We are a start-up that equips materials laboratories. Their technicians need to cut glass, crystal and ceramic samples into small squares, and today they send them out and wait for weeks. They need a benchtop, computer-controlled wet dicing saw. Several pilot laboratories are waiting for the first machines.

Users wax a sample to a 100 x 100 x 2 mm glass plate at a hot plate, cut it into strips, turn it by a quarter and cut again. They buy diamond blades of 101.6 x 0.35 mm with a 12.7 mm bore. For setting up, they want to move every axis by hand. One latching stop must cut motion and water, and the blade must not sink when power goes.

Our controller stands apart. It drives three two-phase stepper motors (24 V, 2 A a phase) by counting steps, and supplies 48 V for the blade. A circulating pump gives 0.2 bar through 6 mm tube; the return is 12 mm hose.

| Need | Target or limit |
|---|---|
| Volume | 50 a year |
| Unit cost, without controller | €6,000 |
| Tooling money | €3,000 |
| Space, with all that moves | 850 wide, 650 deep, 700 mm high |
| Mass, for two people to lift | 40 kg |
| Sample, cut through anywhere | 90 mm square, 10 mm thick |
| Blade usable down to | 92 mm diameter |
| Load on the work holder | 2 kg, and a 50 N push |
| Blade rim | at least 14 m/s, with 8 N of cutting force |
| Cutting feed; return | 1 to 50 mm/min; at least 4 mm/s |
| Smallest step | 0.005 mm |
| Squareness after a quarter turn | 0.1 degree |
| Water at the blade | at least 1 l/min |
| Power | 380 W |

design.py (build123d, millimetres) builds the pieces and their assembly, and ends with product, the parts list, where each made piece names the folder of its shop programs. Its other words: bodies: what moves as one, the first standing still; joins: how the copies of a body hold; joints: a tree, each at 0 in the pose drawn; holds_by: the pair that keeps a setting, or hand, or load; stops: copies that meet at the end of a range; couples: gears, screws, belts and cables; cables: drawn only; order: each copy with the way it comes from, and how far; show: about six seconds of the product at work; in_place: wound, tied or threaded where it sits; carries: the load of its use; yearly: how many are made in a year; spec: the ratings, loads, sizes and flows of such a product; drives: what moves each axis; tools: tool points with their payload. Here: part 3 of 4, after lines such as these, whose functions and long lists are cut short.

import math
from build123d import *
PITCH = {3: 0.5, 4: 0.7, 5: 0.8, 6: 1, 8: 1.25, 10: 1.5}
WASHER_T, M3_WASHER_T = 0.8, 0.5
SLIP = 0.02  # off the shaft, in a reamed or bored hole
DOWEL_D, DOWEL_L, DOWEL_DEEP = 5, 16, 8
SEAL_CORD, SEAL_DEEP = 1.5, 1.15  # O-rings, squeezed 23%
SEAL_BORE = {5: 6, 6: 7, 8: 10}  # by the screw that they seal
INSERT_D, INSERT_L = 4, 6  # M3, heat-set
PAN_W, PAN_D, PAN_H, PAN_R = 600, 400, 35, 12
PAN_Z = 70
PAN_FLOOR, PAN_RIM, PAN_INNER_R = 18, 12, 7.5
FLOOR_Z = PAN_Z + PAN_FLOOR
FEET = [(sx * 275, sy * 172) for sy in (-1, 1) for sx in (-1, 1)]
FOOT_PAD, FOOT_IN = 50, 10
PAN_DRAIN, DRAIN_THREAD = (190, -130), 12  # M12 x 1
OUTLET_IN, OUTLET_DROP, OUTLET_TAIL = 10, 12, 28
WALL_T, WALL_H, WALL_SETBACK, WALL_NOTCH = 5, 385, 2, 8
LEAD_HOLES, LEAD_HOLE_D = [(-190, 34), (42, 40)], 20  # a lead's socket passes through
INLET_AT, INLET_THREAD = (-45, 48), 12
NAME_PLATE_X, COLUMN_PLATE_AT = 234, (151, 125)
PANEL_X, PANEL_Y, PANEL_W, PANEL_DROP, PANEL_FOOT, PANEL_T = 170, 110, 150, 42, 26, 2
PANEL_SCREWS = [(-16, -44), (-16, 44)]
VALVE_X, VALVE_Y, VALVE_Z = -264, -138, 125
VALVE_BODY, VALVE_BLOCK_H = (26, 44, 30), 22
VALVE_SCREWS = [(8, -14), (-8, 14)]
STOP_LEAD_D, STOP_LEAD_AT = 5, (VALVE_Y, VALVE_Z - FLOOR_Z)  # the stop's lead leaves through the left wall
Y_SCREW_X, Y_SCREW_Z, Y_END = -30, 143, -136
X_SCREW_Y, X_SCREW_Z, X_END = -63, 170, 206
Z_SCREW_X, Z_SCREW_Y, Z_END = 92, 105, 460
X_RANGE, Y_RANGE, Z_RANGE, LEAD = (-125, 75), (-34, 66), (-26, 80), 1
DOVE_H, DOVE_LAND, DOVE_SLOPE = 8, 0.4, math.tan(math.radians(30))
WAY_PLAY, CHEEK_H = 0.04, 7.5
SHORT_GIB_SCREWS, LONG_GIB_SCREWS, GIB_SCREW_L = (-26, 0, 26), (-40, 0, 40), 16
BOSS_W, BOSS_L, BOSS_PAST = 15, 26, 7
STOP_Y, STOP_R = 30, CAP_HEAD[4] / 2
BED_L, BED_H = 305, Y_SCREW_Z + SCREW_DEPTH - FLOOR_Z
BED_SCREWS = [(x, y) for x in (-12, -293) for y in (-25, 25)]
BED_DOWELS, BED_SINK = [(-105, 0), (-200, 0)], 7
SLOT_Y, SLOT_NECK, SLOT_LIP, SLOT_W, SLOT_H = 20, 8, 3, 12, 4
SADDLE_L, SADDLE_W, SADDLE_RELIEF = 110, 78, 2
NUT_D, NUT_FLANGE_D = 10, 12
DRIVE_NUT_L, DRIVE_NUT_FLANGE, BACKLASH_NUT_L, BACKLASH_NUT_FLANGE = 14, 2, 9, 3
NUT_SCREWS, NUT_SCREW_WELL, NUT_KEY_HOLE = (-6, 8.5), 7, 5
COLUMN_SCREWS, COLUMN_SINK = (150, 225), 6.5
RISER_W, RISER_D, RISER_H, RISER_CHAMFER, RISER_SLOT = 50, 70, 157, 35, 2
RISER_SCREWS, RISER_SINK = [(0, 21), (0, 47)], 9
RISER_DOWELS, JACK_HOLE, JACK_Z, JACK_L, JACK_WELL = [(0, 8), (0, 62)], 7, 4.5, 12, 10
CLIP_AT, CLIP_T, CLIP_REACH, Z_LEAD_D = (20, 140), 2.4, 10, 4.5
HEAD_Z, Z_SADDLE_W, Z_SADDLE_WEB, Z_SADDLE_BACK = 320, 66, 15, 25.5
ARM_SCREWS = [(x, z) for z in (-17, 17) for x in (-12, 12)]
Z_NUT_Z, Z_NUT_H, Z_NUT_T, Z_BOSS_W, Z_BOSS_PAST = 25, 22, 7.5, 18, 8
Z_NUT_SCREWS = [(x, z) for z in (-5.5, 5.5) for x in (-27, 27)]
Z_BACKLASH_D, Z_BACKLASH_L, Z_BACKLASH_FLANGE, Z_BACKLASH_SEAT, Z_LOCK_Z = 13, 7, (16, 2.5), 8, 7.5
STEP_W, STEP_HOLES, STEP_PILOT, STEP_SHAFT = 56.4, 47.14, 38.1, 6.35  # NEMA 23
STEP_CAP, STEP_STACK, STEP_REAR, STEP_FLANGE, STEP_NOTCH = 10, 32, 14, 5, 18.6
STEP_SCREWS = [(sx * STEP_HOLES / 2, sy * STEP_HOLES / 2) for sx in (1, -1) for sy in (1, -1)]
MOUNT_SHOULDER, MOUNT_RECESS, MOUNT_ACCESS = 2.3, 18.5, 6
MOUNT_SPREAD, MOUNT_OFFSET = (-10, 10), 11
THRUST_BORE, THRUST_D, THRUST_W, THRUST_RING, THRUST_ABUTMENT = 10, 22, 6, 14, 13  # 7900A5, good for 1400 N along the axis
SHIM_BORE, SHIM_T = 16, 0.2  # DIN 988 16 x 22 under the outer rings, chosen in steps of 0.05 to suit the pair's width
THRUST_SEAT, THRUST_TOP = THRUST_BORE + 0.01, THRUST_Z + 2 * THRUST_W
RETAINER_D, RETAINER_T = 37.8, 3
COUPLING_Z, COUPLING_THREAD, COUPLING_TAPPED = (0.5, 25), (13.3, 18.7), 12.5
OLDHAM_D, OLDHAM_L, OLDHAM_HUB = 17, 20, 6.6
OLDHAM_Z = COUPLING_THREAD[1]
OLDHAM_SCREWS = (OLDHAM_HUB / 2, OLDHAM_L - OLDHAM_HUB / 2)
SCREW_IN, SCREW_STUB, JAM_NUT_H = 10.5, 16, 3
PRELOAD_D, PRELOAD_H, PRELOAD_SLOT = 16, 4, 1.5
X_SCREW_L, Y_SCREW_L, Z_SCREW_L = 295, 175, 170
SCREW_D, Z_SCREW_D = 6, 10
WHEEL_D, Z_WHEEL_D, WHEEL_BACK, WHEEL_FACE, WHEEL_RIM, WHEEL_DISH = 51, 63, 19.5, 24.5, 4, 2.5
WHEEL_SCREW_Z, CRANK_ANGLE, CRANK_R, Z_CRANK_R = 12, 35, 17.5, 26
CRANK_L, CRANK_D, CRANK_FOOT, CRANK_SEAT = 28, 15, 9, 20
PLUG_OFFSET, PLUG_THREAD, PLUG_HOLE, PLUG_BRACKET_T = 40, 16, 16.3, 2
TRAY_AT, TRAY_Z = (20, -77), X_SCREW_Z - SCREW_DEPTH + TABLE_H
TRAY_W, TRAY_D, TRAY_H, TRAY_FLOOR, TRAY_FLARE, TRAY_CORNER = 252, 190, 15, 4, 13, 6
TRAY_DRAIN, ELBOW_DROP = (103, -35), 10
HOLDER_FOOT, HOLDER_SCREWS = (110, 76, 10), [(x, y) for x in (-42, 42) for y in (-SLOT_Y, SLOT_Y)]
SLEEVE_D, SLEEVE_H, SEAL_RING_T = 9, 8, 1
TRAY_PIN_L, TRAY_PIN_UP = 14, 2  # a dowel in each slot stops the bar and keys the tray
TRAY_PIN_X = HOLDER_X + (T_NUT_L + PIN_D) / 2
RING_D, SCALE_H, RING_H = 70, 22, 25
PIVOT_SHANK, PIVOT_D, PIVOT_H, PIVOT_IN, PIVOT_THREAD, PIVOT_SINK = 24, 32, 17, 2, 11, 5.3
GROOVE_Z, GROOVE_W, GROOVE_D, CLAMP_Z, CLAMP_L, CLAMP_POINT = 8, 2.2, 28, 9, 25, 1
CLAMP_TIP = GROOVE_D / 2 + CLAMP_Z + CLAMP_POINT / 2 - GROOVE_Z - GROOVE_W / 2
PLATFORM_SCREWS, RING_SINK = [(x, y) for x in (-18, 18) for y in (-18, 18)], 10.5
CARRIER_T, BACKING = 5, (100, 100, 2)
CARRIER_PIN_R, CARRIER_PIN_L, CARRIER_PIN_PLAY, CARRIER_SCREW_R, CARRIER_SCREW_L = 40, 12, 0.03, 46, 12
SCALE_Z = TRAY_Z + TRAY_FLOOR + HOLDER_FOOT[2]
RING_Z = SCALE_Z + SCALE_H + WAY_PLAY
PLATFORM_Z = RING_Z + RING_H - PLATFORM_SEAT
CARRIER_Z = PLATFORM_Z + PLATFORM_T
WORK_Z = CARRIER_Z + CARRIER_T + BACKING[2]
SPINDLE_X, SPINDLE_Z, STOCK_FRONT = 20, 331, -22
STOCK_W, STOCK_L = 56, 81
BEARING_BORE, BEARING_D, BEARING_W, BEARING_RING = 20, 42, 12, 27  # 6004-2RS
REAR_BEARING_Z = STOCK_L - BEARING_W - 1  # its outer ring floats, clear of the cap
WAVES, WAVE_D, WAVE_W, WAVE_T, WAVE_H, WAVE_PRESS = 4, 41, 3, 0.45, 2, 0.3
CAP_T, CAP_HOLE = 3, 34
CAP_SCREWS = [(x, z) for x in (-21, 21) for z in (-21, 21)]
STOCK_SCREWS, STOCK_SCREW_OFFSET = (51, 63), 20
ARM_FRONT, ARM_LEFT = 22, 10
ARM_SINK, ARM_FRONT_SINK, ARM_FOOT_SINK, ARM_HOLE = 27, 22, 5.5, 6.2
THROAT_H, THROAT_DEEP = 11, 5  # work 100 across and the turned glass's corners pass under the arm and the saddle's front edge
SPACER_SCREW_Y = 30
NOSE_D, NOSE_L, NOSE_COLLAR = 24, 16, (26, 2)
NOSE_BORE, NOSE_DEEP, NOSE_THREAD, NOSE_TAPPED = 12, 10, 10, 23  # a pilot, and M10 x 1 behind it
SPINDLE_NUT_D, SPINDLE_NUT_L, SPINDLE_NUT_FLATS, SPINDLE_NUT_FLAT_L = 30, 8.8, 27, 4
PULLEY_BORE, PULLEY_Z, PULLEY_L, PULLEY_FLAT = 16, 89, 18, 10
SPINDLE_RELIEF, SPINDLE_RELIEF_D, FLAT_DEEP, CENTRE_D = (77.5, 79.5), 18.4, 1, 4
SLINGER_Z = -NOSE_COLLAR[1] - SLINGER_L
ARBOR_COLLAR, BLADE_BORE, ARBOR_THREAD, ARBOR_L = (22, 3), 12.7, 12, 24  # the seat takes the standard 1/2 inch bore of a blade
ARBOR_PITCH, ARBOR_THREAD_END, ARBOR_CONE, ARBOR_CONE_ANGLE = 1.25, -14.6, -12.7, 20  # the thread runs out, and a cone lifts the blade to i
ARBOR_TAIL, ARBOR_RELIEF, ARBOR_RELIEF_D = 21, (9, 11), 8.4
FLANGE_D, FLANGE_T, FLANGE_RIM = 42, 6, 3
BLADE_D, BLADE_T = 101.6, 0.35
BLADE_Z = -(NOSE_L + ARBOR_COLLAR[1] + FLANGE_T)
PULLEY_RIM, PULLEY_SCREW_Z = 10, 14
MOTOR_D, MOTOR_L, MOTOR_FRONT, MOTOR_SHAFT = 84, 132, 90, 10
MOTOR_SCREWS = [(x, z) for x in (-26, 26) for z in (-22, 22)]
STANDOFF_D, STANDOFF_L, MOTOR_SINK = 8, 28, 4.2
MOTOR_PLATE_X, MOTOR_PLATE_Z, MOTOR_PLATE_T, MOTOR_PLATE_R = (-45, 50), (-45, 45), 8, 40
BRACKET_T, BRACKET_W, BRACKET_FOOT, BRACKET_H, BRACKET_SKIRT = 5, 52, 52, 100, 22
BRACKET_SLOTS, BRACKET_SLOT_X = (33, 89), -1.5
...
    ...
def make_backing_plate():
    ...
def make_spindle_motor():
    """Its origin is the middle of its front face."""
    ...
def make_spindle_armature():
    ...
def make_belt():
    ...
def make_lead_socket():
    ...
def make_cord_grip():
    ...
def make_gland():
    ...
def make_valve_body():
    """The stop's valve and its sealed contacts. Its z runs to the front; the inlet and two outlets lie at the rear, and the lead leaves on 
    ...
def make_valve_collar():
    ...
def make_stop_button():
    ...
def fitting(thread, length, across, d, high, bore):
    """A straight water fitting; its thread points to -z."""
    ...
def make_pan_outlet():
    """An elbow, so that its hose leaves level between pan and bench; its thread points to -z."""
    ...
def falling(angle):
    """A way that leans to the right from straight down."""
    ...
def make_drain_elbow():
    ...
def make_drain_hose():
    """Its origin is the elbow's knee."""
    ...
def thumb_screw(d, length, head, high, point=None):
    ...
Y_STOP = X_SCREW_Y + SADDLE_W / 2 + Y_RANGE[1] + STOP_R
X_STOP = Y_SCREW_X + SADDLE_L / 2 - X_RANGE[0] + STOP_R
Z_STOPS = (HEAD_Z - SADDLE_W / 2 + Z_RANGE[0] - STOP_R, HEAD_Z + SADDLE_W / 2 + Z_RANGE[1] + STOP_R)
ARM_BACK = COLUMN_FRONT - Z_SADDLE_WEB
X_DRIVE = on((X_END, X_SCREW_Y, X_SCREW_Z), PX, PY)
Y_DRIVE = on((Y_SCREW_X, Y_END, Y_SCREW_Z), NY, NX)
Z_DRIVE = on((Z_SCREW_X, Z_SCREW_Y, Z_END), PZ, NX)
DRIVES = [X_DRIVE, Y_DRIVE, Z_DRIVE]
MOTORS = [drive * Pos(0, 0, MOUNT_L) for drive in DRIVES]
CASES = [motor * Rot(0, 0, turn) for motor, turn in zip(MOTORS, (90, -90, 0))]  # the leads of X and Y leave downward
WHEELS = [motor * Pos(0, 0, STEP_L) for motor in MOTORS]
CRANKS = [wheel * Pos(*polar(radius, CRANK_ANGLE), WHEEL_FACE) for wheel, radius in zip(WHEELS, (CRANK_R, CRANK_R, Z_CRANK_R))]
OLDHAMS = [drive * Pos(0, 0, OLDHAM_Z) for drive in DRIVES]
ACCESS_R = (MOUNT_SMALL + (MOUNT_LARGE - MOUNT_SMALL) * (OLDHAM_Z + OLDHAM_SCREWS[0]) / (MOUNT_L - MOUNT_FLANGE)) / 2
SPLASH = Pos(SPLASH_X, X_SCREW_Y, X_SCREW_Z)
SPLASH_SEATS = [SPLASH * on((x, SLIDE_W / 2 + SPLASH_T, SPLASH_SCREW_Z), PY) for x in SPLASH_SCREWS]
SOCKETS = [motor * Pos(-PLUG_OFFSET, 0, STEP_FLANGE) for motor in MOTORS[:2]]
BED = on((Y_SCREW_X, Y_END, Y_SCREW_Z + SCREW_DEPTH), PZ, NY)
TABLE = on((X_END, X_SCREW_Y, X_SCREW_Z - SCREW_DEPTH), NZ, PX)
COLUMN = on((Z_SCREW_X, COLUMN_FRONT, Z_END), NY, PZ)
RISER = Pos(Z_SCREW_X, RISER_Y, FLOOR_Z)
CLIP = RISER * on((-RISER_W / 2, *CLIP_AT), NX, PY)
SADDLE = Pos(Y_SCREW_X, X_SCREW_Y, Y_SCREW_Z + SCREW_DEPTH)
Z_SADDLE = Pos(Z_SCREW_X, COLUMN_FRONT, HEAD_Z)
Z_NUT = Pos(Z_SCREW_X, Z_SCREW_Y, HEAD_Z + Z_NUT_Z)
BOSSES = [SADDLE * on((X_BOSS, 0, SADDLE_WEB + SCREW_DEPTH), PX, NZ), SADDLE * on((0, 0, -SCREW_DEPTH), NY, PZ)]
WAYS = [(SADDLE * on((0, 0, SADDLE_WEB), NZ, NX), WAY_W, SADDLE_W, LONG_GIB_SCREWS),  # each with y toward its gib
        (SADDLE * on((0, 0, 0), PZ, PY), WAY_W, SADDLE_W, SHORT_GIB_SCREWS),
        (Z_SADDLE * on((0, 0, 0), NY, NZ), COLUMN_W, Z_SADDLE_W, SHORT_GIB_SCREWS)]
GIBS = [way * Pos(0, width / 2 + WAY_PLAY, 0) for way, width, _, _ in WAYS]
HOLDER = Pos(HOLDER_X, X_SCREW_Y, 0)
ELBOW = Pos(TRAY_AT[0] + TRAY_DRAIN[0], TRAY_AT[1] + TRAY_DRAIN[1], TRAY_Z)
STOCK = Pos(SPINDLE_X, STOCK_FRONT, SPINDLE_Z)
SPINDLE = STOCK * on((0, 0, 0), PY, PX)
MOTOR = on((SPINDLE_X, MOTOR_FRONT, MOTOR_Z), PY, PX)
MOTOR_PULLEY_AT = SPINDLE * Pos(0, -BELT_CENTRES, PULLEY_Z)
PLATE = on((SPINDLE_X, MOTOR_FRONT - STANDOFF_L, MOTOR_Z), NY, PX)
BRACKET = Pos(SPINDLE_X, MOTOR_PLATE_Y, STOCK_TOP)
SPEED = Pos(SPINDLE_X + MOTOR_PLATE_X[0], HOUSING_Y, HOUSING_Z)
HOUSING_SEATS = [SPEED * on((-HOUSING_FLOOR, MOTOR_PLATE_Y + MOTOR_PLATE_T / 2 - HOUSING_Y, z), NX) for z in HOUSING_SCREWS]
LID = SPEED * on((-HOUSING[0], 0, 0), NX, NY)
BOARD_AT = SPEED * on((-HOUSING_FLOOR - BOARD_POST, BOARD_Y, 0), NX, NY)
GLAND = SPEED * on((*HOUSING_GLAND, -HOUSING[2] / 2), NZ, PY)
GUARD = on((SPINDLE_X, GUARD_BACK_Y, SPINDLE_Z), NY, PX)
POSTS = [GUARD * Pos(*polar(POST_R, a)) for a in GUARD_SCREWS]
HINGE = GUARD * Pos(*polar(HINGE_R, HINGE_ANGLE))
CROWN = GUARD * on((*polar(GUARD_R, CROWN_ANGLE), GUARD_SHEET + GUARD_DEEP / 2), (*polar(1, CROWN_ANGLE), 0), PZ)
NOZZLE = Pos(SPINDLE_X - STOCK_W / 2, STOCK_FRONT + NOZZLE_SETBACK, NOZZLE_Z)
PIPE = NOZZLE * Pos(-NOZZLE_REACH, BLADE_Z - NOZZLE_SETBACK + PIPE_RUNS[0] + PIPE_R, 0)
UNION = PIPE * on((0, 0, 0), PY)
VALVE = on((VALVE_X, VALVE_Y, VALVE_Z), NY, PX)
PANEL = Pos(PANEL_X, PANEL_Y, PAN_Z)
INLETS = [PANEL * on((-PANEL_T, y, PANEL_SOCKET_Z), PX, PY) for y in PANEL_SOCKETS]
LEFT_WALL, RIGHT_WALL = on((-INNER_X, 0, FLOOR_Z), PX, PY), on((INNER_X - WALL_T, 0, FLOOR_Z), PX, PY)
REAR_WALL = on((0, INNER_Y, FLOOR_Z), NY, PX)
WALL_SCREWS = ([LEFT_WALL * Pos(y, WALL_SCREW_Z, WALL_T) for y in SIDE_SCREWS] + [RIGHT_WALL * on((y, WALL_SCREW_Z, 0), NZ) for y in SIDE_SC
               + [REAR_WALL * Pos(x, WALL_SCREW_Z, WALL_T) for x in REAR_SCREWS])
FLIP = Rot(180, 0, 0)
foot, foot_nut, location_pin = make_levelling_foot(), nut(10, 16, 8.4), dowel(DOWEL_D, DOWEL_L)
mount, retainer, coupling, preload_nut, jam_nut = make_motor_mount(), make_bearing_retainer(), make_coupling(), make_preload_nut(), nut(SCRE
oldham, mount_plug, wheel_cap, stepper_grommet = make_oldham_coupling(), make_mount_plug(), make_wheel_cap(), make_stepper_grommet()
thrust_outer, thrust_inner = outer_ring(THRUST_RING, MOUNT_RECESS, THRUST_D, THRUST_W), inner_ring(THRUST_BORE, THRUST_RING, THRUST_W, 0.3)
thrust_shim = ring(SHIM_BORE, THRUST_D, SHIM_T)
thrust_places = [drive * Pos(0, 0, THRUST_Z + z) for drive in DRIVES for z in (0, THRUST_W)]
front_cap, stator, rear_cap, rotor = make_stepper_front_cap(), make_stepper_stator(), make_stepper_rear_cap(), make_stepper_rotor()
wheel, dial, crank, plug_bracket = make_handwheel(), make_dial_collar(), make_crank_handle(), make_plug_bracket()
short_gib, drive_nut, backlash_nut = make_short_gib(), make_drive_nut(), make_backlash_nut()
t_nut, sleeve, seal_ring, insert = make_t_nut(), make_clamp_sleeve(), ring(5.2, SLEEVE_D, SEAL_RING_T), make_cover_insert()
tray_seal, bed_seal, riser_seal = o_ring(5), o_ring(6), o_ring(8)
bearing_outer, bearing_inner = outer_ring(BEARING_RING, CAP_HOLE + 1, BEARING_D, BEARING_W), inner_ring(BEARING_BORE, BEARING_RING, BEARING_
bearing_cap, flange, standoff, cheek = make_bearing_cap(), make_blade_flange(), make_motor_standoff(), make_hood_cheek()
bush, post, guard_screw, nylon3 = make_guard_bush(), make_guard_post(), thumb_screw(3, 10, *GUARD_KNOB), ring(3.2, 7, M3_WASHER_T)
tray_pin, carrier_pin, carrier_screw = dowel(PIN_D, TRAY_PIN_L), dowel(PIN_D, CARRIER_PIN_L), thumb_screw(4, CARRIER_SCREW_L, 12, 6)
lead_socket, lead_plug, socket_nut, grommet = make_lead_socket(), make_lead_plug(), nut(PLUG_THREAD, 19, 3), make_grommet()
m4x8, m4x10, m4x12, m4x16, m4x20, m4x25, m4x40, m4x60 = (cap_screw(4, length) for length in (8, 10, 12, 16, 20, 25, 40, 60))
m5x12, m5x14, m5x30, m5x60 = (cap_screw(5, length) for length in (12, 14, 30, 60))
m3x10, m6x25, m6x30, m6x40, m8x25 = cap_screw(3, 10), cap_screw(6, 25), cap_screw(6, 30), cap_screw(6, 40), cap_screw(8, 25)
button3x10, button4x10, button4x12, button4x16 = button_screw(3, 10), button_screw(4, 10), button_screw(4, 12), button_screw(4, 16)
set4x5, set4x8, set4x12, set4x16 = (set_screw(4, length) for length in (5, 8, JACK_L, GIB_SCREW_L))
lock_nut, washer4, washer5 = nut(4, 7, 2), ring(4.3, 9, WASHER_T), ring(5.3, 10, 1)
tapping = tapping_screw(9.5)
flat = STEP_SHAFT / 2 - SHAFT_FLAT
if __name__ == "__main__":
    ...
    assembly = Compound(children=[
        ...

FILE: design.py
        *[Pos(x, y, PAN_Z) * FLIP * foot_nut for x, y in FEET],  # Foot nut
        Pos(*PAN_DRAIN, PAN_Z) * FLIP * make_pan_outlet(),  # Pan outlet-1
        on((NAME_PLATE_X, -PAN_D / 2, PAN_Z + PAN_H / 2 - 1), NY, PX) * make_name_plate(),  # Name plate-1
        LEFT_WALL * make_left_wall(),  # Left wall-1
        RIGHT_WALL * make_right_wall(),  # Right wall-1
        REAR_WALL * make_rear_wall(),  # Rear wall-1
        *[place * washer4 for place in WALL_SCREWS],  # Wall washer
        *[place * Pos(0, 0, WASHER_T) * button4x12 for place in WALL_SCREWS],  # Wall screw
        *[REAR_WALL * Pos(x, z) * grommet for x, z in LEAD_HOLES],  # Grommet
        LEFT_WALL * Pos(*STOP_LEAD_AT) * grommet,  # Grommet-3
        LEFT_WALL * Pos(*INLET_AT, WALL_T) * fitting(INLET_THREAD, 14, 14, 11, 12, 6.1),  # Water inlet-1
        LEFT_WALL * Pos(*INLET_AT) * FLIP * nut(INLET_THREAD, 15, 4),  # Inlet nut-1
        PANEL * make_socket_bracket(),  # Socket bracket-1
        *[PANEL * on((x, y, -PANEL_T), NZ) * m4x10 for x, y in PANEL_SCREWS],  # Socket bracket screw
        *[INLETS[k] * lead_socket for k in (0, 1, 4)],  # Panel socket
        INLETS[2] * make_lead_socket(),  # Stop socket-1
        INLETS[3] * make_lead_socket(),  # Spindle socket-1
        *[place * Pos(0, 0, PANEL_T) * socket_nut for place in INLETS],  # Panel nut
        Pos(VALVE_X, VALVE_Y, FLOOR_Z) * make_valve_block(),  # Valve block-1
        VALVE * make_valve_body(),  # Valve body-1
        VALVE * make_valve_collar(),  # Valve collar-1
        VALVE * make_stop_button(),  # Stop button-1
        *[Pos(VALVE_X + x, VALVE_Y + y, VALVE_Z + VALVE_BODY[2] / 2) * m4x60 for x, y in VALVE_SCREWS],  # Valve screw

        BED * make_y_bed(),  # Y bed-1
        *[BED * Pos(x, y, -BED_H - DOWEL_DEEP) * location_pin for x, y in BED_DOWELS],  # Dowel
        *[RISER * Pos(x, y, -DOWEL_DEEP) * location_pin for x, y in RISER_DOWELS],  # Dowel
        *[BED * on((x, y, BED_SINK - BED_H - PAN_FLOOR), NZ) * m6x25 for x, y in BED_SCREWS],  # Bed screw
        *[BED * Pos(x, y, -BED_H - SEAL_DEEP / 2) * bed_seal for x, y in BED_SCREWS],  # Bed seal
        SADDLE * make_cross_saddle(),  # Cross saddle-1
        TABLE * make_x_table(),  # X table-1
        GIBS[0] * make_long_gib(),  # Long gib-1
        *[place * short_gib for place in GIBS[1:]],  # Short gib
        *[way * on((x, gib_seat(w) + GIB_SCREW_L, -CHEEK_H / 2), PY) * set4x16 for way, w, _, screws in WAYS for x in screws],  # Gib screw
        *[way * on((x, across / 2, -CHEEK_H / 2), PY, PX) * lock_nut for way, _, across, screws in WAYS for x in screws],  # Gib nut
        *[boss * Pos(0, 0, -BOSS_L / 2) * drive_nut for boss in BOSSES],  # Drive nut
        *[boss * Pos(0, 0, BOSS_L / 2) * FLIP * backlash_nut for boss in BOSSES],  # Backlash nut
        *[boss * on(((NUT_D - SLIP) / 2 + 5, 0, z), PX) * set4x5 for boss in BOSSES for z in NUT_SCREWS],  # Nut set screw
        TABLE * Pos(X_STOP - X_END, STOP_Y, -DOVE_H) * m4x8,  # Stop screw-1
        BED * Pos(Y_END - Y_STOP, STOP_Y, -DOVE_H) * m4x8,  # Stop screw-2
        *[COLUMN * Pos(z - Z_END, 0, 0) * m4x8 for z in Z_STOPS],  # Stop screw

        RISER * make_column_base(),  # Column base-1
        *[RISER * on((x, y, RISER_SINK - PAN_FLOOR), NZ) * m8x25 for x, y in RISER_SCREWS],  # Column base screw
        *[RISER * Pos(x, y, -SEAL_DEEP / 2) * riser_seal for x, y in RISER_SCREWS],  # Column base seal
        *[RISER * on((side * (DOWEL_D / 2 + JACK_L), RISER_DOWELS[1][1], JACK_Z), (side, 0, 0)) * set4x12 for side in (-1, 1)],  # Jack screw
        CLIP * make_cable_clip(),  # Cable clip-1
        CLIP * Pos(0, 0, CLIP_T) * m4x10,  # Clip screw-1
        on((Z_SCREW_X + RISER_W / 2, *COLUMN_PLATE_AT), PX, PY) * make_column_plate(),  # Column plate-1
        COLUMN * make_column(),  # Column-1
        *[COLUMN * Pos(z - Z_END, 0, -COLUMN_SINK) * m6x30 for z in COLUMN_SCREWS],  # Column screw
        Z_SADDLE * make_z_saddle(),  # Z saddle-1
        Z_NUT * make_z_nut(),  # Z nut-1
        Z_NUT * Pos(0, 0, Z_NUT_H / 2) * FLIP * make_z_backlash_nut(),  # Z backlash nut-1
        Z_NUT * on((0, (Z_BACKLASH_D - SLIP) / 2 + 8, Z_LOCK_Z), PY) * set4x8,  # Z lock screw-1
        *[Z_SADDLE * on((x, Z_SADDLE_BACK + Z_NUT_T, Z_NUT_Z + z), PY) * m4x16 for x, z in Z_NUT_SCREWS],  # Z nut screw

        X_DRIVE * Pos(0, 0, SCREW_IN) * make_x_screw(),  # X screw-1
        Y_DRIVE * Pos(0, 0, SCREW_IN) * make_y_screw(),  # Y screw-1
        Z_DRIVE * Pos(0, 0, SCREW_IN) * make_z_screw(),  # Z screw-1
        *[drive * mount for drive in DRIVES],  # Motor mount
        *[drive * Pos(0, 0, THRUST_TOP) * retainer for drive in DRIVES],  # Bearing retainer
        *[drive * Pos(x, -MOUNT_OFFSET, THRUST_TOP + RETAINER_T) * m3x10 for drive in DRIVES for x in MOUNT_SPREAD],  # Retainer screw
        *[drive * Pos(x, MOUNT_OFFSET, THRUST_TOP + RETAINER_T) * m4x25 for drive in DRIVES for x in MOUNT_SPREAD],  # Mount screw
        *[drive * on((ACCESS_R + 0.2, 0, OLDHAM_Z + OLDHAM_SCREWS[0]), PX) * mount_plug for drive in DRIVES],  # Mount plug
        *[drive * Pos(0, 0, MOUNT_SHOULDER) * thrust_shim for drive in DRIVES],  # Thrust shim
        *[place * thrust_outer for place in thrust_places],  # Thrust outer ring
        *[place * thrust_inner for place in thrust_places],  # Thrust inner ring
        *[drive * coupling for drive in DRIVES],  # Coupling
        *[drive * Pos(0, 0, COUPLING_Z[0] - JAM_NUT_H) * jam_nut for drive in DRIVES],  # Jam nut
        *[drive * Pos(0, 0, THRUST_TOP + PRELOAD_H) * FLIP * preload_nut for drive in DRIVES],  # Preload nut
        *[place * oldham for place in OLDHAMS],  # Oldham coupling
        *[place * on((flat + 5, 0, z), PX) * set4x5 for place in OLDHAMS for z in OLDHAM_SCREWS],  # Coupling set screw
        *[case * front_cap for case in CASES],  # Stepper front cap
        *[case * stator for case in CASES],  # Stepper stator
        *[case * rear_cap for case in CASES],  # Stepper rear cap
        *[case * stepper_grommet for case in CASES],  # Stepper grommet
        *[motor * rotor for motor in MOTORS],  # Stepper rotor
        *[motor * Pos(x, y, STEP_FLANGE + PLUG_BRACKET_T * (x < 0 and k < 2)) * m4x12 for k, motor in enumerate(MOTORS) for x, y in STEP_SCREWS],  # Stepper screw
        *[place * wheel for place in WHEELS[:2]],  # Handwheel
        WHEELS[2] * make_z_handwheel(),  # Z handwheel-1
        *[place * Pos(0, 0, WHEEL_FACE) * wheel_cap for place in WHEELS[:2]],  # Wheel cap
        *[place * dial for place in WHEELS],  # Dial collar
        *[place * on((flat + 8, 0, WHEEL_SCREW_Z), PX) * set4x8 for place in WHEELS],  # Wheel set screw
        *[place * crank for place in CRANKS],  # Crank handle
        *[place * Pos(0, 0, CRANK_SEAT) * m4x25 for place in CRANKS],  # Crank screw
        *[motor * Pos(0, 0, STEP_FLANGE) * plug_bracket for motor in MOTORS[:2]],  # Plug bracket
        *[place * lead_socket for place in SOCKETS],  # Lead socket
        *[place * Pos(0, 0, PLUG_BRACKET_T) * Rot(0, 0, 30) * socket_nut for place in SOCKETS],  # Socket nut
        *[place * Pos(0, 0, 12) * lead_plug for place in SOCKETS],  # Lead plug
        SPLASH * make_splash_cover(),  # Splash cover-1
        *[place * nylon3 for place in SPLASH_SEATS],  # Splash washer
        *[place * Pos(0, 0, M3_WASHER_T) * button3x10 for place in SPLASH_SEATS],  # Splash screw

        Pos(*TRAY_AT, TRAY_Z) * make_tray(),  # Tray-1
        ELBOW * make_drain_elbow(),  # Drain elbow-1
        ELBOW * Pos(0, 0, -ELBOW_DROP) * make_drain_hose(),  # Drain hose-1
        *[HOLDER * Pos(0, y, TRAY_Z - SLOT_LIP) * t_nut for y in (-SLOT_Y, SLOT_Y)],  # T nut
        *[Pos(TRAY_PIN_X, X_SCREW_Y + y, TRAY_Z + TRAY_PIN_UP - TRAY_PIN_L) * tray_pin for y in (-SLOT_Y, SLOT_Y)],  # Tray dowel
        *[HOLDER * Pos(x, y, TRAY_Z + TRAY_FLOOR - SEAL_DEEP / 2) * tray_seal for x, y in HOLDER_SCREWS],  # Tray seal
        HOLDER * Pos(0, 0, TRAY_Z + TRAY_FLOOR) * make_holder_foot(),  # Holder foot-1
        *[HOLDER * Pos(x, y, SCALE_Z + z) * seal_ring for z in (0, SEAL_RING_T + SLEEVE_H) for x, y in HOLDER_SCREWS],  # Sealing ring
        *[HOLDER * Pos(x, y, SCALE_Z + SEAL_RING_T) * sleeve for x, y in HOLDER_SCREWS],  # Clamp sleeve
        *[HOLDER * Pos(x, y, SCALE_Z + SLEEVE_H + 2 * SEAL_RING_T) * m5x30 for x, y in HOLDER_SCREWS],  # Holder screw
        HOLDER * Pos(0, 0, SCALE_Z) * make_holder_scale(),  # Holder scale-1
        HOLDER * Pos(0, 0, SCALE_Z + SCALE_H) * make_holder_pivot(),  # Holder pivot-1
        HOLDER * on((0, 0, TRAY_Z + TRAY_FLOOR + PIVOT_SINK), NZ) * m5x12,  # Pivot screw-1
        HOLDER * Pos(0, 0, RING_Z) * make_holder_ring(),  # Holder ring-1
        HOLDER * Pos(0, 0, PLATFORM_Z) * make_platform(),  # Platform-1
        *[HOLDER * on((x, y, RING_Z + RING_SINK), NZ) * m4x20 for x, y in PLATFORM_SCREWS],  # Platform screw

        HOLDER * on((0, -CLAMP_TIP - CLAMP_L, RING_Z + CLAMP_Z), NY) * thumb_screw(4, CLAMP_L, 12, 8, CLAMP_POINT),  # Holder clamp screw-1
        *[HOLDER * Pos(x, y, PLATFORM_Z) * carrier_pin for x, y in carrier_pins(180)],  # Carrier dowel
        HOLDER * Pos(0, 0, CARRIER_Z) * make_carrier(),  # Carrier-1
        *[HOLDER * on((x, y, PLATFORM_Z), NZ) * carrier_screw for x, y in carrier_screws(180)],  # Carrier screw
        HOLDER * Pos(0, 0, CARRIER_Z + CARRIER_T) * make_backing_plate(),  # Backing plate-1

        Pos(Z_SCREW_X, ARM_BACK, HEAD_Z) * make_head_arm(),  # Head arm-1
        *[on((Z_SCREW_X + x, ARM_FRONT + ARM_FRONT_SINK, HEAD_Z + z), NY) * m6x40 for x, z in ARM_SCREWS],  # Arm screw
        STOCK * make_headstock(),  # Headstock-1
        *[on((Z_SCREW_X + Z_SADDLE_W / 2 - ARM_SINK, STOCK_FRONT + y, SPINDLE_Z + STOCK_SCREW_OFFSET), PX) * m5x60 for y in STOCK_SCREWS],  # Headstock side screw
        *[on((SPINDLE_X + STOCK_SCREW_OFFSET, STOCK_FRONT + y, HEAD_Z - SADDLE_W / 2 + THROAT_H + ARM_FOOT_SINK), NZ) * m5x14 for y in STOCK_SCREWS],  # Headstock foot screw
        *[SPINDLE * Pos(0, 0, z) * bearing_outer for z in (0, REAR_BEARING_Z)],  # Spindle outer ring
        *[SPINDLE * Pos(0, 0, z) * bearing_inner for z in (0, REAR_BEARING_Z)],  # Spindle inner ring
        SPINDLE * Pos(0, 0, BEARING_W) * make_bearing_spacer(),  # Bearing spacer-1
        SPINDLE * Pos(0, 0, BEARING_W) * make_inner_spacer(),  # Inner spacer-1
        SPINDLE * Pos(0, 0, REAR_BEARING_Z - WAVE_H) * make_wave_spring(),  # Wave spring-1
        STOCK * on((0, SPACER_SCREW_Y, 0.05 - BEARING_D / 2 - 6), NZ) * set_screw(5, 6),  # Spacer set screw-1
        *[SPINDLE * Pos(0, 0, z) * bearing_cap for z in (-CAP_T, STOCK_L)],  # Bearing cap
        *[GUARD * Pos(x, z) * bush for x, z in CAP_SCREWS],  # Guard bush
        *[GUARD * Pos(x, z, BUSH_L - SEAL_DEEP / 2) * bed_seal for x, z in CAP_SCREWS],  # Guard cushion
        *[GUARD * Pos(x, z, BUSH_L + BUSH_FLANGE[1]) * button4x16 for x, z in CAP_SCREWS],  # Front cap screw
        *[SPINDLE * Pos(x, z, STOCK_L + CAP_T) * button4x10 for x, z in CAP_SCREWS],  # Rear cap screw
        SPINDLE * make_spindle(),  # Spindle-1
        SPINDLE * Pos(0, 0, REAR_BEARING_Z + BEARING_W) * make_spindle_nut(),  # Spindle nut-1
        SPINDLE * Pos(0, 0, SLINGER_Z) * make_slinger(),  # Slinger-1
        SPINDLE * Pos(0, 0, -NOSE_L) * make_arbor(),  # Arbor-1
        *[SPINDLE * place * flange for place in (Pos(0, 0, BLADE_Z), Pos(0, 0, BLADE_Z - BLADE_T) * FLIP)],  # Blade flange
        SPINDLE * Pos(0, 0, BLADE_Z - BLADE_T) * ring(BLADE_BORE, BLADE_D, BLADE_T),  # Blade-1
        SPINDLE * Pos(0, 0, BLADE_Z - BLADE_T - FLANGE_T) * FLIP * nut(ARBOR_THREAD, 18, 6),  # Arbor nut-1
        SPINDLE * Pos(0, 0, PULLEY_Z) * make_spindle_pulley(),  # Spindle pulley-1
        MOTOR_PULLEY_AT * make_motor_pulley(),  # Motor pulley-1
        SPINDLE * on((PULLEY_BORE / 2 - FLAT_DEEP + 8, 0, PULLEY_Z + PULLEY_SCREW_Z), PX) * set4x8,  # Pulley set screw-1
        MOTOR_PULLEY_AT * on((MOTOR_SHAFT / 2 - FLAT_DEEP + 8, 0, PULLEY_SCREW_Z), PX) * set4x8,  # Pulley set screw-2
        MOTOR_PULLEY_AT * Pos(0, 0, PULLEY_RIM / 2) * FLIP * make_belt(),  # Belt-1
        MOTOR * make_spindle_motor(),  # Spindle motor-1
        MOTOR * make_spindle_armature(),  # Spindle armature-1
        PLATE * make_belt_cover(),  # Belt cover-1
        PLATE * make_pulley_cup(),  # Pulley cup-1
        *[PLATE * Pos(x, z) * insert for x, z in COVER_SCREWS + CUP_SCREWS],  # Cover insert
        *[PLATE * Pos(x, z, MOTOR_PLATE_T - COVER_SINK) * m3x10 for x, z in COVER_SCREWS + CUP_SCREWS],  # Cover screw
        *[MOTOR * Pos(x, z, -STANDOFF_L) * standoff for x, z in MOTOR_SCREWS],  # Motor standoff
        PLATE * make_motor_plate(),  # Motor plate-1
        *[PLATE * Pos(x, z, MOTOR_PLATE_T - MOTOR_SINK) * m4x40 for x, z in MOTOR_SCREWS],  # Motor screw
        BRACKET * make_motor_bracket(),  # Motor bracket-1
        *[BRACKET * Pos(x, y, BRACKET_T) * m4x12 for x, y in BRACKET_SCREWS],  # Bracket screw
        *[BRACKET * on((BRACKET_SLOT_X, -BRACKET_T, z), NY) * washer5 for z in BRACKET_SLOTS],  # Tension washer
        *[BRACKET * on((BRACKET_SLOT_X, -BRACKET_T - 1, z), NY) * m5x14 for z in BRACKET_SLOTS],  # Tension screw

        SPEED * make_speed_housing(),  # Speed housing-1
        *[place * washer4 for place in HOUSING_SEATS],  # Housing washer
        *[place * Pos(0, 0, WASHER_T) * button4x12 for place in HOUSING_SEATS],  # Housing screw
        BOARD_AT * make_speed_board(),  # Speed board-1
        *[BOARD_AT * Pos(x, y, BOARD[2]) * tapping for x, y in BOARD_HOLES],  # Board screw
        SPEED * on((DUCT_X, DUCT_END, DUCT_Z), PY) * make_cord_grip(),  # Cord grip-1
        GLAND * make_gland(),  # Gland-1
        GLAND * Pos(0, 0, -HOUSING_WALL) * FLIP * nut(12, 15, 4),  # Gland nut-1
        LID * make_speed_panel(),  # Speed panel-1
        *[LID * Pos(y, z, LID_T) * tapping for y, z in LID_SCREWS],  # Panel screw

        GUARD * make_guard_back(),  # Guard back-1
        GUARD * Pos(0, 0, GUARD_SHEET) * make_guard_drum(),  # Guard drum-1
        GUARD * Pos(0, 0, GUARD_SHEET + GUARD_DEEP) * make_guard_face(),  # Guard face-1
        *[place * Pos(0, 0, GUARD_SHEET) * post for place in POSTS],  # Guard post
        *[place * FLIP * nylon3 for place in POSTS],  # Post washer
        *[place * FLIP * Pos(0, 0, M3_WASHER_T) * button3x10 for place in POSTS],  # Post screw
        *[place * Pos(0, 0, GUARD_L) * nylon3 for place in POSTS],  # Guard washer
        *[place * Pos(0, 0, GUARD_L + M3_WASHER_T) * guard_screw for place in POSTS],  # Guard screw
        CROWN * fitting(5, CROWN_THREAD, 9, 9, 17, 6.1),  # Crown fitting-1
        CROWN * Pos(0, 0, -GUARD_WALL - 0.12) * FLIP * nut(5, 8, 2.5),  # Crown nut-1
        HINGE * Rot(0, 0, HINGE_ANGLE - 90) * make_hinge_block(),  # Hinge block-1
        HINGE * FLIP * washer4,  # Hinge washer-1
        *[GUARD * Pos(0, 0, z) * cheek for z in (-WASHER_T - GUARD_SHEET, GUARD_L + FRICTION_SET)],  # Hood cheek
        GUARD * Pos(*HOOD_AT, -WASHER_T) * make_hood_strip(),  # Hood strip-1
        HINGE * Pos(0, 0, GUARD_L) * ring(4.1, 9, FRICTION_T),  # Friction washer-1
        *[HINGE * Pos(0, 0, z) * washer4 for z in (HOOD_W + GUARD_SHEET - WASHER_T, -GUARD_SHEET - 2 * WASHER_T)],  # Bolt washer
        HINGE * Pos(0, 0, HOOD_W + GUARD_SHEET) * m4x60,  # Hinge bolt-1
        HINGE * Pos(0, 0, -GUARD_SHEET - 2 * WASHER_T) * FLIP * nut(4, 7, 5),  # Hinge nut-1
        NOZZLE * make_nozzle_block(),  # Nozzle block-1
        *[NOZZLE * on((-NOZZLE_FOOT[0], y, 0), NX) * cap_screw(4, 14) for y in NOZZLE_SCREWS],  # Nozzle block screw
        PIPE * make_nozzle_pipe(),  # Nozzle pipe-1
        NOZZLE * on((-NOZZLE_REACH, NOZZLE_ARM[1] / 2, -PIPE_D / 2 - KNOB_REACH), NZ) * thumb_screw(5, KNOB_REACH, 21, 14),  # Nozzle knob-1
        UNION * make_nozzle_union(),  # Nozzle union-1
    ])


# ---- The product
def made(folder, material, finish, **more):
    return {"folder": folder, "material": material, "finish": finish, **more}


def bought(name, finish=None, **more):
    return {"bought": name, **({"finish": finish} if finish else {}), **more}


def thread(male, d, pitch, start, end):
    """Start and end are points, or heights on the z axis."""
    point = lambda p: list(p) if isinstance(p, tuple) else [0, 0, p]
    return {"male": male, "d": d, "pitch": pitch, "from": point(start), "to": point(end)}


def copies(name, first=1, last=None):
    return [f"{name}-{k}" for k in range(first, (last or first) + 1)]


def put(names, way=PZ, travel=30, **more):
    return {"put": [names] if isinstance(names, str) else names, "from": list(way), "travel": travel, **more}


def group(name, *steps):
    return {"group": name, "steps": list(steps)}


def back(way):
    return tuple(-v for v in way)


def at(place, x=0, y=0, z=0):
    return tuple(round(v, 2) for v in (place * Pos(x, y, z)).position)


def lead(d, finish, *runs):
    """Runs of (body, point, point, ...); a point may carry its heading, else it heads from its one neighbour to the other."""
    points = [(run[0], p) for run in runs for p in run[1:]]
    spot = lambda k: Vector(*points[min(max(k, 0), len(points) - 1)][1][:3])
    heading = lambda k, p: Vector(p[3]) if len(p) > 3 else (spot(k + 1) - spot(k)).normalized() + (spot(k) - spot(k - 1)).normalized()
    return {"d": d, "finish": finish, "through": [[body, list(p[:3]), [round(v, 3) for v in heading(k, p).normalized()]] for k, (body, p) in enumerate(points)]}


def turning(k):
    """What turns with the screw of drive k."""
    return [f"{'XYZ'[k - 1]} screw-1", DRIVE_WHEELS[k - 1], *copies("Thrust inner ring", 2 * k - 1, 2 * k), *copies("Coupling set screw", 2 * k - 1, 2 * k), *[f"Wheel cap-{k}"] * (k < 3),
            *[f"{name}-{k}" for name in ("Coupling", "Jam nut", "Preload nut", "Oldham coupling", "Stepper rotor", "Dial collar", "Wheel set screw", "Crank handle", "Crank screw")]]


def drive_steps(k, out, side, length):
    """Builds drive k aside and winds it into its nuts; out points along its screw and side along its set screws."""
    bearing = lambda n: [f"Thrust outer ring-{n}", f"Thrust inner ring-{n}"]
    plugged = k < 3
    return [
        group(f"screw {k}", put(f"{'XYZ'[k - 1]} screw-1"), put(f"Jam nut-{k}", out, 15), put(f"Coupling-{k}", out, 12)),
        group(f"mount {k}", put(f"Motor mount-{k}"), put(f"Thrust shim-{k}", out, 48), put(bearing(2 * k - 1), out, 48), put(bearing(2 * k), out, 42),
              put(f"Bearing retainer-{k}", out, 35), put(copies("Retainer screw", 2 * k - 1, 2 * k), out, 42), put(f"@screw {k}", back(out), 30), put(f"Preload nut-{k}", out, 35)),
        put(f"@mount {k}", out, length), put(copies("Mount screw", 2 * k - 1, 2 * k), out, 58),
        group(f"stepper {k}", put([f"Stepper {part}-{k}" for part in ("front cap", "stator", "rear cap", "grommet", "rotor")]), put(f"Oldham coupling-{k}", back(out), 15),
              put(f"Coupling set screw-{2 * k}", side, 10)),
        put(f"@stepper {k}", out, 30),
        *([put(f"Plug bracket-{k}", back(side), 20)] if plugged else []),
        put(copies("Stepper screw", 4 * k - 3, 4 * k), out, 70), put(f"Coupling set screw-{2 * k - 1}", side, 30), put(f"Mount plug-{k}", side, 5),
        *([put(f"Lead socket-{k}", back(out), 15), put(f"Socket nut-{k}", out, 15), put(f"Lead plug-{k}", out, 15)] if plugged else []),
        group(f"wheel {k}", put(DRIVE_WHEELS[k - 1]), put(f"Dial collar-{k}", back(out), 20), put(f"Wheel set screw-{k}", side, 15), put(f"Crank handle-{k}", out, 10),
              put(f"Crank screw-{k}", out, 40), *([put(f"Wheel cap-{k}", out, 8)] if plugged else [])),
        put(f"@wheel {k}", out, 25)]


def gib_steps(gib_name, k, along, side, length):
    return [put(gib_name, along, length), put(copies("Gib screw", 3 * k - 2, 3 * k), side, 18), put(copies("Gib nut", 3 * k - 2, 3 * k), side, 8)]


DRIVE_WHEELS = ["Handwheel-1", "Handwheel-2", "Z handwheel-1"]
ALU, STAINLESS, BLACK, BRIGHT = "aluminium 6061-T6", "stainless steel 303", "black anodised", "aluminium"
STEPPER = "stepper motor NEMA 23 double shaft 56 mm, 0.9 N m, 2 A, 1.8 degrees"
DC_MOTOR = "brushed DC motor 48 V 180 W 6000 rpm"
STOP_UNIT = "latching emergency stop, 38 mm mushroom, with two sealed break contacts 24 V 1 A (IP67) and a water valve, one inlet and two outlets for 6 mm tube"
THRUST = "sealed angular contact ball bearing 7900A5 10 x 22 x 6, matched back to back"
M16_NUT = bought("thin nut M16 x 1", "chrome", material="brass", threads=[thread(False, PLUG_THREAD, 1, 0, 3)])
SHEATH = "stainless steel"
STEPPER_SOCKET = bought("round keyed socket GX16 with cord clamp, 5 poles, 5 A", "chrome", grams=18, threads=[thread(True, PLUG_THREAD, 1, 0, 12)])
TAILS = [at(place, z=-24) for place in INLETS]
HOUSED = lambda x, y, z, *way: (*at(SPEED, x, y, z), *way)
TERMINAL_X = -HOUSING_FLOOR - BOARD_POST - BOARD[2] - 4
NOZZLE_TIP = (Vector(0, -PIPE_RUNS[0] - PIPE_R, -PIPE_R - PIPE_RUNS[1]) + falling(PIPE_AIM / 2) * 2 * PIPE_R * math.sin(math.radians(PIPE_AIM / 2))
              + falling(PIPE_AIM) * (PIPE_RUNS[2] - 1))
CUT_Z = round(WORK_Z - 0.02 + BLADE_D / 2 - SPINDLE_Z, 2)

product = {
    "name": "Benchtop CNC dicing saw",
    "yearly": 50,
    "pieces": {
        "Base pan": made("base_pan", ALU, BLACK),
        "Name plate": made("name_plate", "aluminium 5052-H32", "#d9e0e0 anodised"),
        "Column plate": made("column_plate", "aluminium 5052-H32", BRIGHT),
        "Left wall": made("left_wall", "acrylic", "clear"),
        "Right wall": made("right_wall", "acrylic", "clear"),
        "Rear wall": made("rear_wall", "acrylic", "clear"),
        "Socket bracket": made("socket_bracket", "steel DC01", "black paint"),
        "Valve block": made("valve_block", ALU, BLACK),
        "Y bed": made("y_bed", ALU, BLACK),
        "Cross saddle": made("cross_saddle", ALU, BLACK),
        "X table": made("x_table", ALU, BLACK),
        "Long gib": made("long_gib", "brass C360", "brass"),
        "Short gib": made("short_gib", "brass C360", "brass"),
        "Drive nut": made("drive_nut", "phosphor bronze", "bronze", threads=[thread(False, SCREW_D, LEAD, -DRIVE_NUT_FLANGE, DRIVE_NUT_L)]),
        "Backlash nut": made("backlash_nut", "brass C360", "brass", threads=[thread(False, SCREW_D, LEAD, -BACKLASH_NUT_FLANGE, BACKLASH_NUT_L)]),
        "Column base": made("column_base", ALU, "#26262e anodised"),
        "Column": made("column", "steel C45", "steel"),
        "Z saddle": made("z_saddle", ALU, BLACK),
        "Z nut": made("z_nut", "phosphor bronze", "bronze", threads=[thread(False, Z_SCREW_D, LEAD, -Z_NUT_H / 2, Z_NUT_H / 2 - Z_BACKLASH_SEAT)]),
        "Z backlash nut": made("z_backlash_nut", "brass C360", "brass", threads=[thread(False, Z_SCREW_D, LEAD, -Z_BACKLASH_FLANGE[1], Z_BACKLASH_L)]),
        "X screw": made("x_screw", "stainless steel 304", "stainless steel", threads=[thread(True, SCREW_D, LEAD, -X_SCREW_L, 0)]),
        "Y screw": made("y_screw", "stainless steel 304", "stainless steel", threads=[thread(True, SCREW_D, LEAD, -Y_SCREW_L, 0)]),
        "Z screw": made("z_screw", "stainless steel 304", "stainless steel", threads=[thread(True, Z_SCREW_D, LEAD, -Z_SCREW_L, -SCREW_STUB), thread(True, SCREW_D, LEAD, -SCREW_STUB, 0)]),
        "Motor mount": made("motor_mount", ALU, BLACK),
        "Bearing retainer": made("bearing_retainer", "aluminium 5052-H32", BRIGHT),
        "Coupling": made("coupling", STAINLESS, "stainless steel", threads=[thread(False, SCREW_D, LEAD, COUPLING_Z[0], COUPLING_TAPPED), thread(True, THRUST_BORE, 1, *COUPLING_THREAD)]),
        "Preload nut": made("preload_nut", "brass C360", "brass", threads=[thread(False, THRUST_BORE, 1, 0, PRELOAD_H)]),
        "Handwheel": made("handwheel", ALU, BRIGHT),
        "Z handwheel": made("z_handwheel", ALU, BRIGHT),
        "Dial collar": made("dial_collar", ALU, "#9c2140 anodised"),
        "Crank handle": made("crank_handle", ALU, BLACK),
        "Plug bracket": made("plug_bracket", "stainless steel 304", "stainless steel"),
        "Splash cover": made("splash_cover", "acrylic", "clear"),
        "Tray": made("tray", ALU, "#b4bcbd anodised"),
        "T nut": made("t_nut", "brass C360", "brass"),
        "Holder foot": made("holder_foot", ALU, BLACK),
        "Clamp sleeve": made("clamp_sleeve", STAINLESS, "stainless steel"),
        "Holder scale": made("holder_scale", ALU, BLACK),
        "Holder pivot": made("holder_pivot", STAINLESS, "stainless steel"),
        "Holder ring": made("holder_ring", ALU, BRIGHT),
        "Platform": made("platform", ALU, BRIGHT),
        "Carrier": made("carrier", ALU, BRIGHT),
        "Head arm": made("head_arm", ALU, BLACK),
        "Headstock": made("headstock", ALU, BLACK),
        "Bearing spacer": made("bearing_spacer", ALU, BRIGHT),
        "Inner spacer": made("inner_spacer", STAINLESS, "stainless steel"),
        "Bearing cap": made("bearing_cap", "aluminium 5052-H32", BLACK),
        "Spindle": made("spindle", "stainless steel 420", "steel", threads=[thread(True, BEARING_BORE, 1, SPINDLE_RELIEF[1], PULLEY_Z), thread(False, NOSE_THREAD, 1, NOSE_DEEP - NOSE_L, NOSE_TAPPED - NOSE_L)]),
        "Spindle nut": made("spindle_nut", STAINLESS, "stainless steel", threads=[thread(False, BEARING_BORE, 1, 0, SPINDLE_NUT_L)]),
        "Slinger": made("slinger", "acetal (POM)", "black plastic"),
        "Arbor": made("arbor", STAINLESS, "stainless steel", threads=[thread(True, ARBOR_THREAD, ARBOR_PITCH, -ARBOR_L, ARBOR_THREAD_END), thread(True, NOSE_THREAD, 1, ARBOR_RELIEF[1], ARBOR_TAIL)]),
        "Blade flange": made("blade_flange", STAINLESS, "stainless steel"),
        "Spindle pulley": made("spindle_pulley", ALU, BRIGHT),
        "Motor pulley": made("motor_pulley", ALU, BRIGHT),
        "Belt cover": made("belt_cover", "PA12", "black plastic"),
        "Pulley cup": made("pulley_cup", "PA12", "black plastic"),
        "Motor standoff": made("motor_standoff", ALU, BRIGHT),
        "Motor plate": made("motor_plate", ALU, BLACK),
        "Motor bracket": made("motor_bracket", "structural steel S355", "zinc steel"),
        "Speed housing": made("speed_housing", "PA12", "black plastic"),
        "Speed panel": made("speed_panel", "aluminium 5052-H32", BLACK),
        "Speed board": made("speed_board", "FR4", "green plastic"),
        "Guard back": made("guard_back", "acrylic", "clear"),
        "Guard bush": made("guard_bush", STAINLESS, "stainless steel"),
        "Guard post": made("guard_post", ALU, BRIGHT),
        "Guard drum": made("guard_drum", "acrylic", "clear"),
        "Guard face": made("guard_face", "acrylic", "clear"),
        "Hinge block": made("hinge_block", "acrylic", "clear"),
        "Hood cheek": made("hood_cheek", "acrylic", "clear"),
        "Hood strip": made("hood_strip", "acrylic", "clear"),
        "Nozzle block": made("nozzle_block", ALU, BRIGHT),
        "Nozzle pipe": made("nozzle_pipe", "stainless steel 304", "stainless steel"),

        "Stepper front cap": bought(STEPPER, BRIGHT, grams=60),
        "Stepper stator": bought(STEPPER, "black paint", grams=370),
        "Stepper rear cap": bought(STEPPER, BRIGHT, grams=70),
        "Stepper grommet": bought(STEPPER, "black rubber", grams=0.3),
        "Stepper rotor": bought(STEPPER, "steel", grams=200),
        "Spindle motor": bought(DC_MOTOR, "black paint", grams=1400, threads=[thread(False, 4, PITCH[4], (x, y, 0), (x, y, 12)) for x, y in MOTOR_SCREWS]),
        "Spindle armature": bought(DC_MOTOR, "steel", grams=650),
        "Thrust shim": bought(f"shim ring DIN 988 {SHIM_BORE} x {THRUST_D} x {SHIM_T}", "steel", material="steel"),
        "Thrust outer ring": bought(THRUST, "steel", grams=6),
        "Thrust inner ring": bought(THRUST, "steel", grams=3),
        "Oldham coupling": bought("Oldham coupling 17 x 20, bores 6.35, acetal disc, 2 N m, 0.3 mm offset", BRIGHT, grams=9,
                                  threads=[thread(False, 4, PITCH[4], (STEP_SHAFT / 2, 0, z), (OLDHAM_D / 2, 0, z)) for z in OLDHAM_SCREWS]),
        "Mount plug": bought("rubber blanking plug for a 6 mm hole", "black rubber", material="rubber EPDM"),
        "Wheel cap": bought("push-in cover cap 14 for a 6.35 hole", "black plastic", material="LDPE"),
        "Wave spring": bought("wave spring for a 42 mm bearing, 100 N at 2 mm", "stainless steel", material="stainless spring steel 301", flexible=True),
        "Backing plate": bought("float glass 100 x 100 x 2", "clear", material="glass", grams=50),  # the blade runs out into it
        "Spindle outer ring": bought("BEARING 6004"),  # 2RS, greased for life
        "Spindle inner ring": bought("BEARING 6004"),
        "Belt": bought("V-belt 6 x 4, section Y, datum length 295", "black rubber", material="rubber", grams=7),
        "Blade": bought("sintered diamond blade 101.6 x 0.35 x 12.7", "steel", material="steel", grams=22),
        "Levelling foot": bought("levelling foot M10 x 55 with 50 mm pad", "chrome", material="steel", grams=150, threads=[thread(True, 10, PITCH[10], 32, PAN_Z + FOOT_IN)]),
        "Valve body": bought(STOP_UNIT, BRIGHT, grams=135, threads=[thread(True, 22, 1.5, 52, 60)]),
        "Valve collar": bought(STOP_UNIT, "black plastic", grams=6, threads=[thread(False, 22, 1.5, 52, 60)]),
        "Stop button": bought(STOP_UNIT, "#a3203f plastic", grams=12),
        "Water inlet": bought("bulkhead push-in union M12 x 1 for 6 mm tube", "chrome", material="brass", threads=[thread(True, INLET_THREAD, 1, 0, -14)]),
        "Inlet nut": bought("thin nut M12 x 1", "chrome", material="brass", threads=[thread(False, INLET_THREAD, 1, 0, 4)]),
        "Crown fitting": bought("push-in fitting for 6 mm tube, long stem M5 x 8", "chrome", material="brass", threads=[thread(True, 5, PITCH[5], 0, -CROWN_THREAD)]),
        "Nozzle union": bought("push-in reducer, 6 mm tube to 4 mm pipe", "white plastic", material="acetal (POM)", grams=3),
        "Pan outlet": bought("90 degree hose tail M12 x 1 for 12 mm hose", "chrome", material="brass", threads=[thread(True, DRAIN_THREAD, 1, 0, -OUTLET_IN)]),
        "Drain elbow": bought("angled hose tail M12 x 1 for 12 mm hose", "chrome", material="brass", threads=[thread(True, DRAIN_THREAD, 1, 0, TRAY_FLOOR)]),
        "Drain hose": bought("braided PVC hose 12 x 16", "#c9cde0 plastic", material="TPE", grams=12),
        **{name: bought(f"ORING {SEAL_BORE[d]}x{SEAL_CORD}") for name, d in (("Tray seal", 5), ("Bed seal", 6), ("Guard cushion", 6), ("Column base seal", 8))},
        "Sealing ring": bought("aluminium sealing ring DIN 7603 A 5 x 9 x 1", BRIGHT, material="aluminium 1050-H14"),
        "Cover insert": bought(f"INSERT M3x{INSERT_L}"),
        "Cable clip": bought("nylon P-clip for a 4.5 mm lead", "black plastic", material="PA6"),
        "Stop screw": bought("ISO4762 M4x8", "zinc steel"),  # class 12.9, as it takes a hand's full force on the crank
        "Friction washer": bought("EPDM washer 4 x 9 x 1.5", "black rubber", material="rubber EPDM"),
        "Grommet": bought("split rubber grommet 8 x 20 x 5", "black rubber", material="rubber"),
        "Lead socket": STEPPER_SOCKET, "Panel socket": STEPPER_SOCKET,
        "Lead plug": bought("round keyed plug GX16 with cord clamp, 5 poles, 5 A", "chrome", grams=16, threads=[thread(False, PLUG_THREAD, 1, -6, 0)]),
        "Spindle socket": bought("round keyed socket GX16 with cord clamp, 4 poles, 7 A", "chrome", grams=18, threads=[thread(True, PLUG_THREAD, 1, 0, 12)]),
        "Stop socket": bought("round keyed socket GX16 with cord clamp, 2 poles, 7 A", "chrome", grams=18, threads=[thread(True, PLUG_THREAD, 1, 0, 12)]),
        "Socket nut": M16_NUT, "Panel nut": M16_NUT,
        "Cord grip": bought("push-in rubber cord grip for a 7 mm lead", "black rubber", material="rubber EPDM"),
        "Gland": bought("GLAND M12", "black plastic"),
        "Gland nut": bought("gland lock nut M12 x 1.5", "black plastic", material="PA6", threads=[thread(False, 12, 1.5, 0, 4)]),
        "Holder clamp screw": bought(f"knurled thumb screw M4 x {CLAMP_L}, cone point", "steel", material="stainless steel", threads=[thread(True, 4, PITCH[4], 0, -CLAMP_L)]),
        "Carrier screw": bought(f"knurled thumb screw M4 x {CARRIER_SCREW_L}", "steel", material="stainless steel", threads=[thread(True, 4, PITCH[4], 0, -CARRIER_SCREW_L)]),
        "Guard screw": bought("knurled thumb screw M3 x 10", "stainless steel", material="stainless steel", threads=[thread(True, 3, PITCH[3], 0, -10)]),
        "Nozzle knob": bought(f"knob screw M5 x {KNOB_REACH}", "black plastic", grams=8, threads=[thread(True, 5, PITCH[5], 0, -KNOB_REACH)]),
        **{name: bought(size, "white plastic" if "NYLON" in size else "stainless steel") for size, names in {
            "ISO4762 M3x10": ["Cover screw", "Retainer screw"], "ISO4762 M4x10": ["Socket bracket screw", "Clip screw"], "ISO4762 M4x12": ["Stepper screw", "Bracket screw"], "ISO4762 M4x14": ["Nozzle block screw"],
            "ISO4762 M4x16": ["Z nut screw"], "ISO4762 M4x20": ["Platform screw"], "ISO4762 M4x25": ["Mount screw", "Crank screw"], "ISO4762 M4x40": ["Motor screw"],
            "ISO4762 M4x60": ["Valve screw", "Hinge bolt"], "ISO4762 M5x12": ["Pivot screw"], "ISO4762 M5x14": ["Headstock foot screw", "Tension screw"],
            "ISO4762 M5x30": ["Holder screw"], "ISO4762 M5x60": ["Headstock side screw"], "ISO4762 M6x25": ["Bed screw"], "ISO4762 M6x30": ["Column screw"],
            "ISO4762 M6x40": ["Arm screw"], "ISO4762 M8x25": ["Column base screw"],
            "ISO7380 M3x10": ["Post screw", "Splash screw"], "ISO7380 M4x10": ["Rear cap screw"], "ISO7380 M4x12": ["Wall screw", "Housing screw"], "ISO7380 M4x16": ["Front cap screw"],
            "ISO4026 M4x5": ["Nut set screw", "Coupling set screw"], "ISO4026 M4x12": ["Jack screw"], "ISO4026 M4x16": ["Gib screw"],
            "ISO4026 M4x8": ["Wheel set screw", "Z lock screw", "Pulley set screw"], "ISO4026 M5x6": ["Spacer set screw"],
            "TAPPING 2.9x9.5": ["Board screw", "Panel screw"],
            "ISO4032 M10": ["Foot nut"], "ISO4035 M4": ["Gib nut"], "ISO4035 M5": ["Crown nut"], "ISO4035 M6": ["Jam nut"], "ISO4035 M12x1.25": ["Arbor nut"], "ISO10511 M4": ["Hinge nut"],
            "NYLON M3": ["Post washer", "Guard washer", "Splash washer"], "NYLON M4": ["Wall washer", "Hinge washer"], "ISO7089 M5": ["Tension washer"], "ISO7089 M4": ["Bolt washer", "Housing washer"],
            "ISO2338 4x12": ["Carrier dowel"], "ISO2338 4x14": ["Tray dowel"], "ISO2338 5x16": ["Dowel"]}.items() for name in names},
    },
    "bodies": {
        "frame": ["Base pan-1"],
        "saddle": ["Cross saddle-1", "Long gib-1", "Short gib-1", *copies("Gib screw", 1, 6), *copies("Gib nut", 1, 6), *copies("Drive nut", 1, 2), *copies("Backlash nut", 1, 2),
                   *copies("Nut set screw", 1, 4)],
        "table": [*[f"{name}-1" for name in ("X table", "Stop screw", "Motor mount", "Thrust shim", "Bearing retainer", "Mount plug", "Stepper front cap", "Stepper stator", "Stepper rear cap",
                                             "Stepper grommet", "Plug bracket", "Lead socket", "Socket nut", "Lead plug", "Splash cover", "Tray", "Drain elbow", "Drain hose",
                                             "Holder foot", "Holder scale", "Holder pivot", "Pivot screw")],
                  *[copy for name in ("Mount screw", "Retainer screw", "Thrust outer ring", "Splash washer", "Splash screw", "T nut", "Tray dowel") for copy in copies(name, 1, 2)],
                  *[copy for name in ("Stepper screw", "Tray seal", "Clamp sleeve", "Holder screw") for copy in copies(name, 1, 4)], *copies("Sealing ring", 1, 8)],
        "holder": ["Holder ring-1", "Platform-1", "Holder clamp screw-1", "Carrier-1", "Backing plate-1", *copies("Platform screw", 1, 4), *copies("Carrier dowel", 1, 2),
                   *copies("Carrier screw", 1, 2)],
        "head": [*[f"{name}-1" for name in ("Z saddle", "Z nut", "Z backlash nut", "Z lock screw", "Head arm", "Headstock", "Bearing spacer", "Wave spring", "Belt", "Spindle motor",
                                            "Belt cover", "Motor plate", "Motor bracket", "Speed housing", "Speed board", "Cord grip", "Gland", "Gland nut", "Speed panel",
                                            "Guard back", "Guard drum", "Guard face", "Crown fitting", "Hinge block",
                                            "Spacer set screw", "Pulley cup", "Crown nut", "Hinge washer", "Friction washer", "Nozzle block", "Nozzle pipe", "Nozzle knob", "Nozzle union")],
                 *[copy for name in ("Headstock side screw", "Headstock foot screw", "Spindle outer ring", "Bearing cap", "Tension washer", "Tension screw", "Housing screw",
                                     "Housing washer", "Nozzle block screw") for copy in copies(name, 1, 2)],
                 *[copy for name in ("Guard post", "Post washer", "Post screw", "Guard washer", "Guard screw") for copy in copies(name, 1, 3)],
                 *[copy for name in ("Z nut screw", "Arm screw", "Front cap screw", "Rear cap screw", "Motor standoff", "Motor screw", "Bracket screw", "Board screw", "Panel screw",
                                     "Cover insert", "Cover screw", "Guard bush", "Guard cushion") for copy in copies(name, 1, 4)],
                 "Short gib-2", *copies("Gib screw", 7, 9), *copies("Gib nut", 7, 9)],
        "spindle": [*[f"{name}-1" for name in ("Spindle", "Inner spacer", "Spindle nut", "Slinger", "Arbor", "Blade", "Arbor nut", "Spindle pulley", "Pulley set screw")],
                    *copies("Spindle inner ring", 1, 2), *copies("Blade flange", 1, 2)],
        "armature": ["Spindle armature-1", "Motor pulley-1", "Pulley set screw-2"],
        "hood": ["Hood strip-1", *copies("Hood cheek", 1, 2), "Hinge bolt-1", "Hinge nut-1", *copies("Bolt washer", 1, 2)],
        "x rotor": turning(1), "y rotor": turning(2), "z rotor": turning(3),
        "button": ["Stop button-1"],
    },
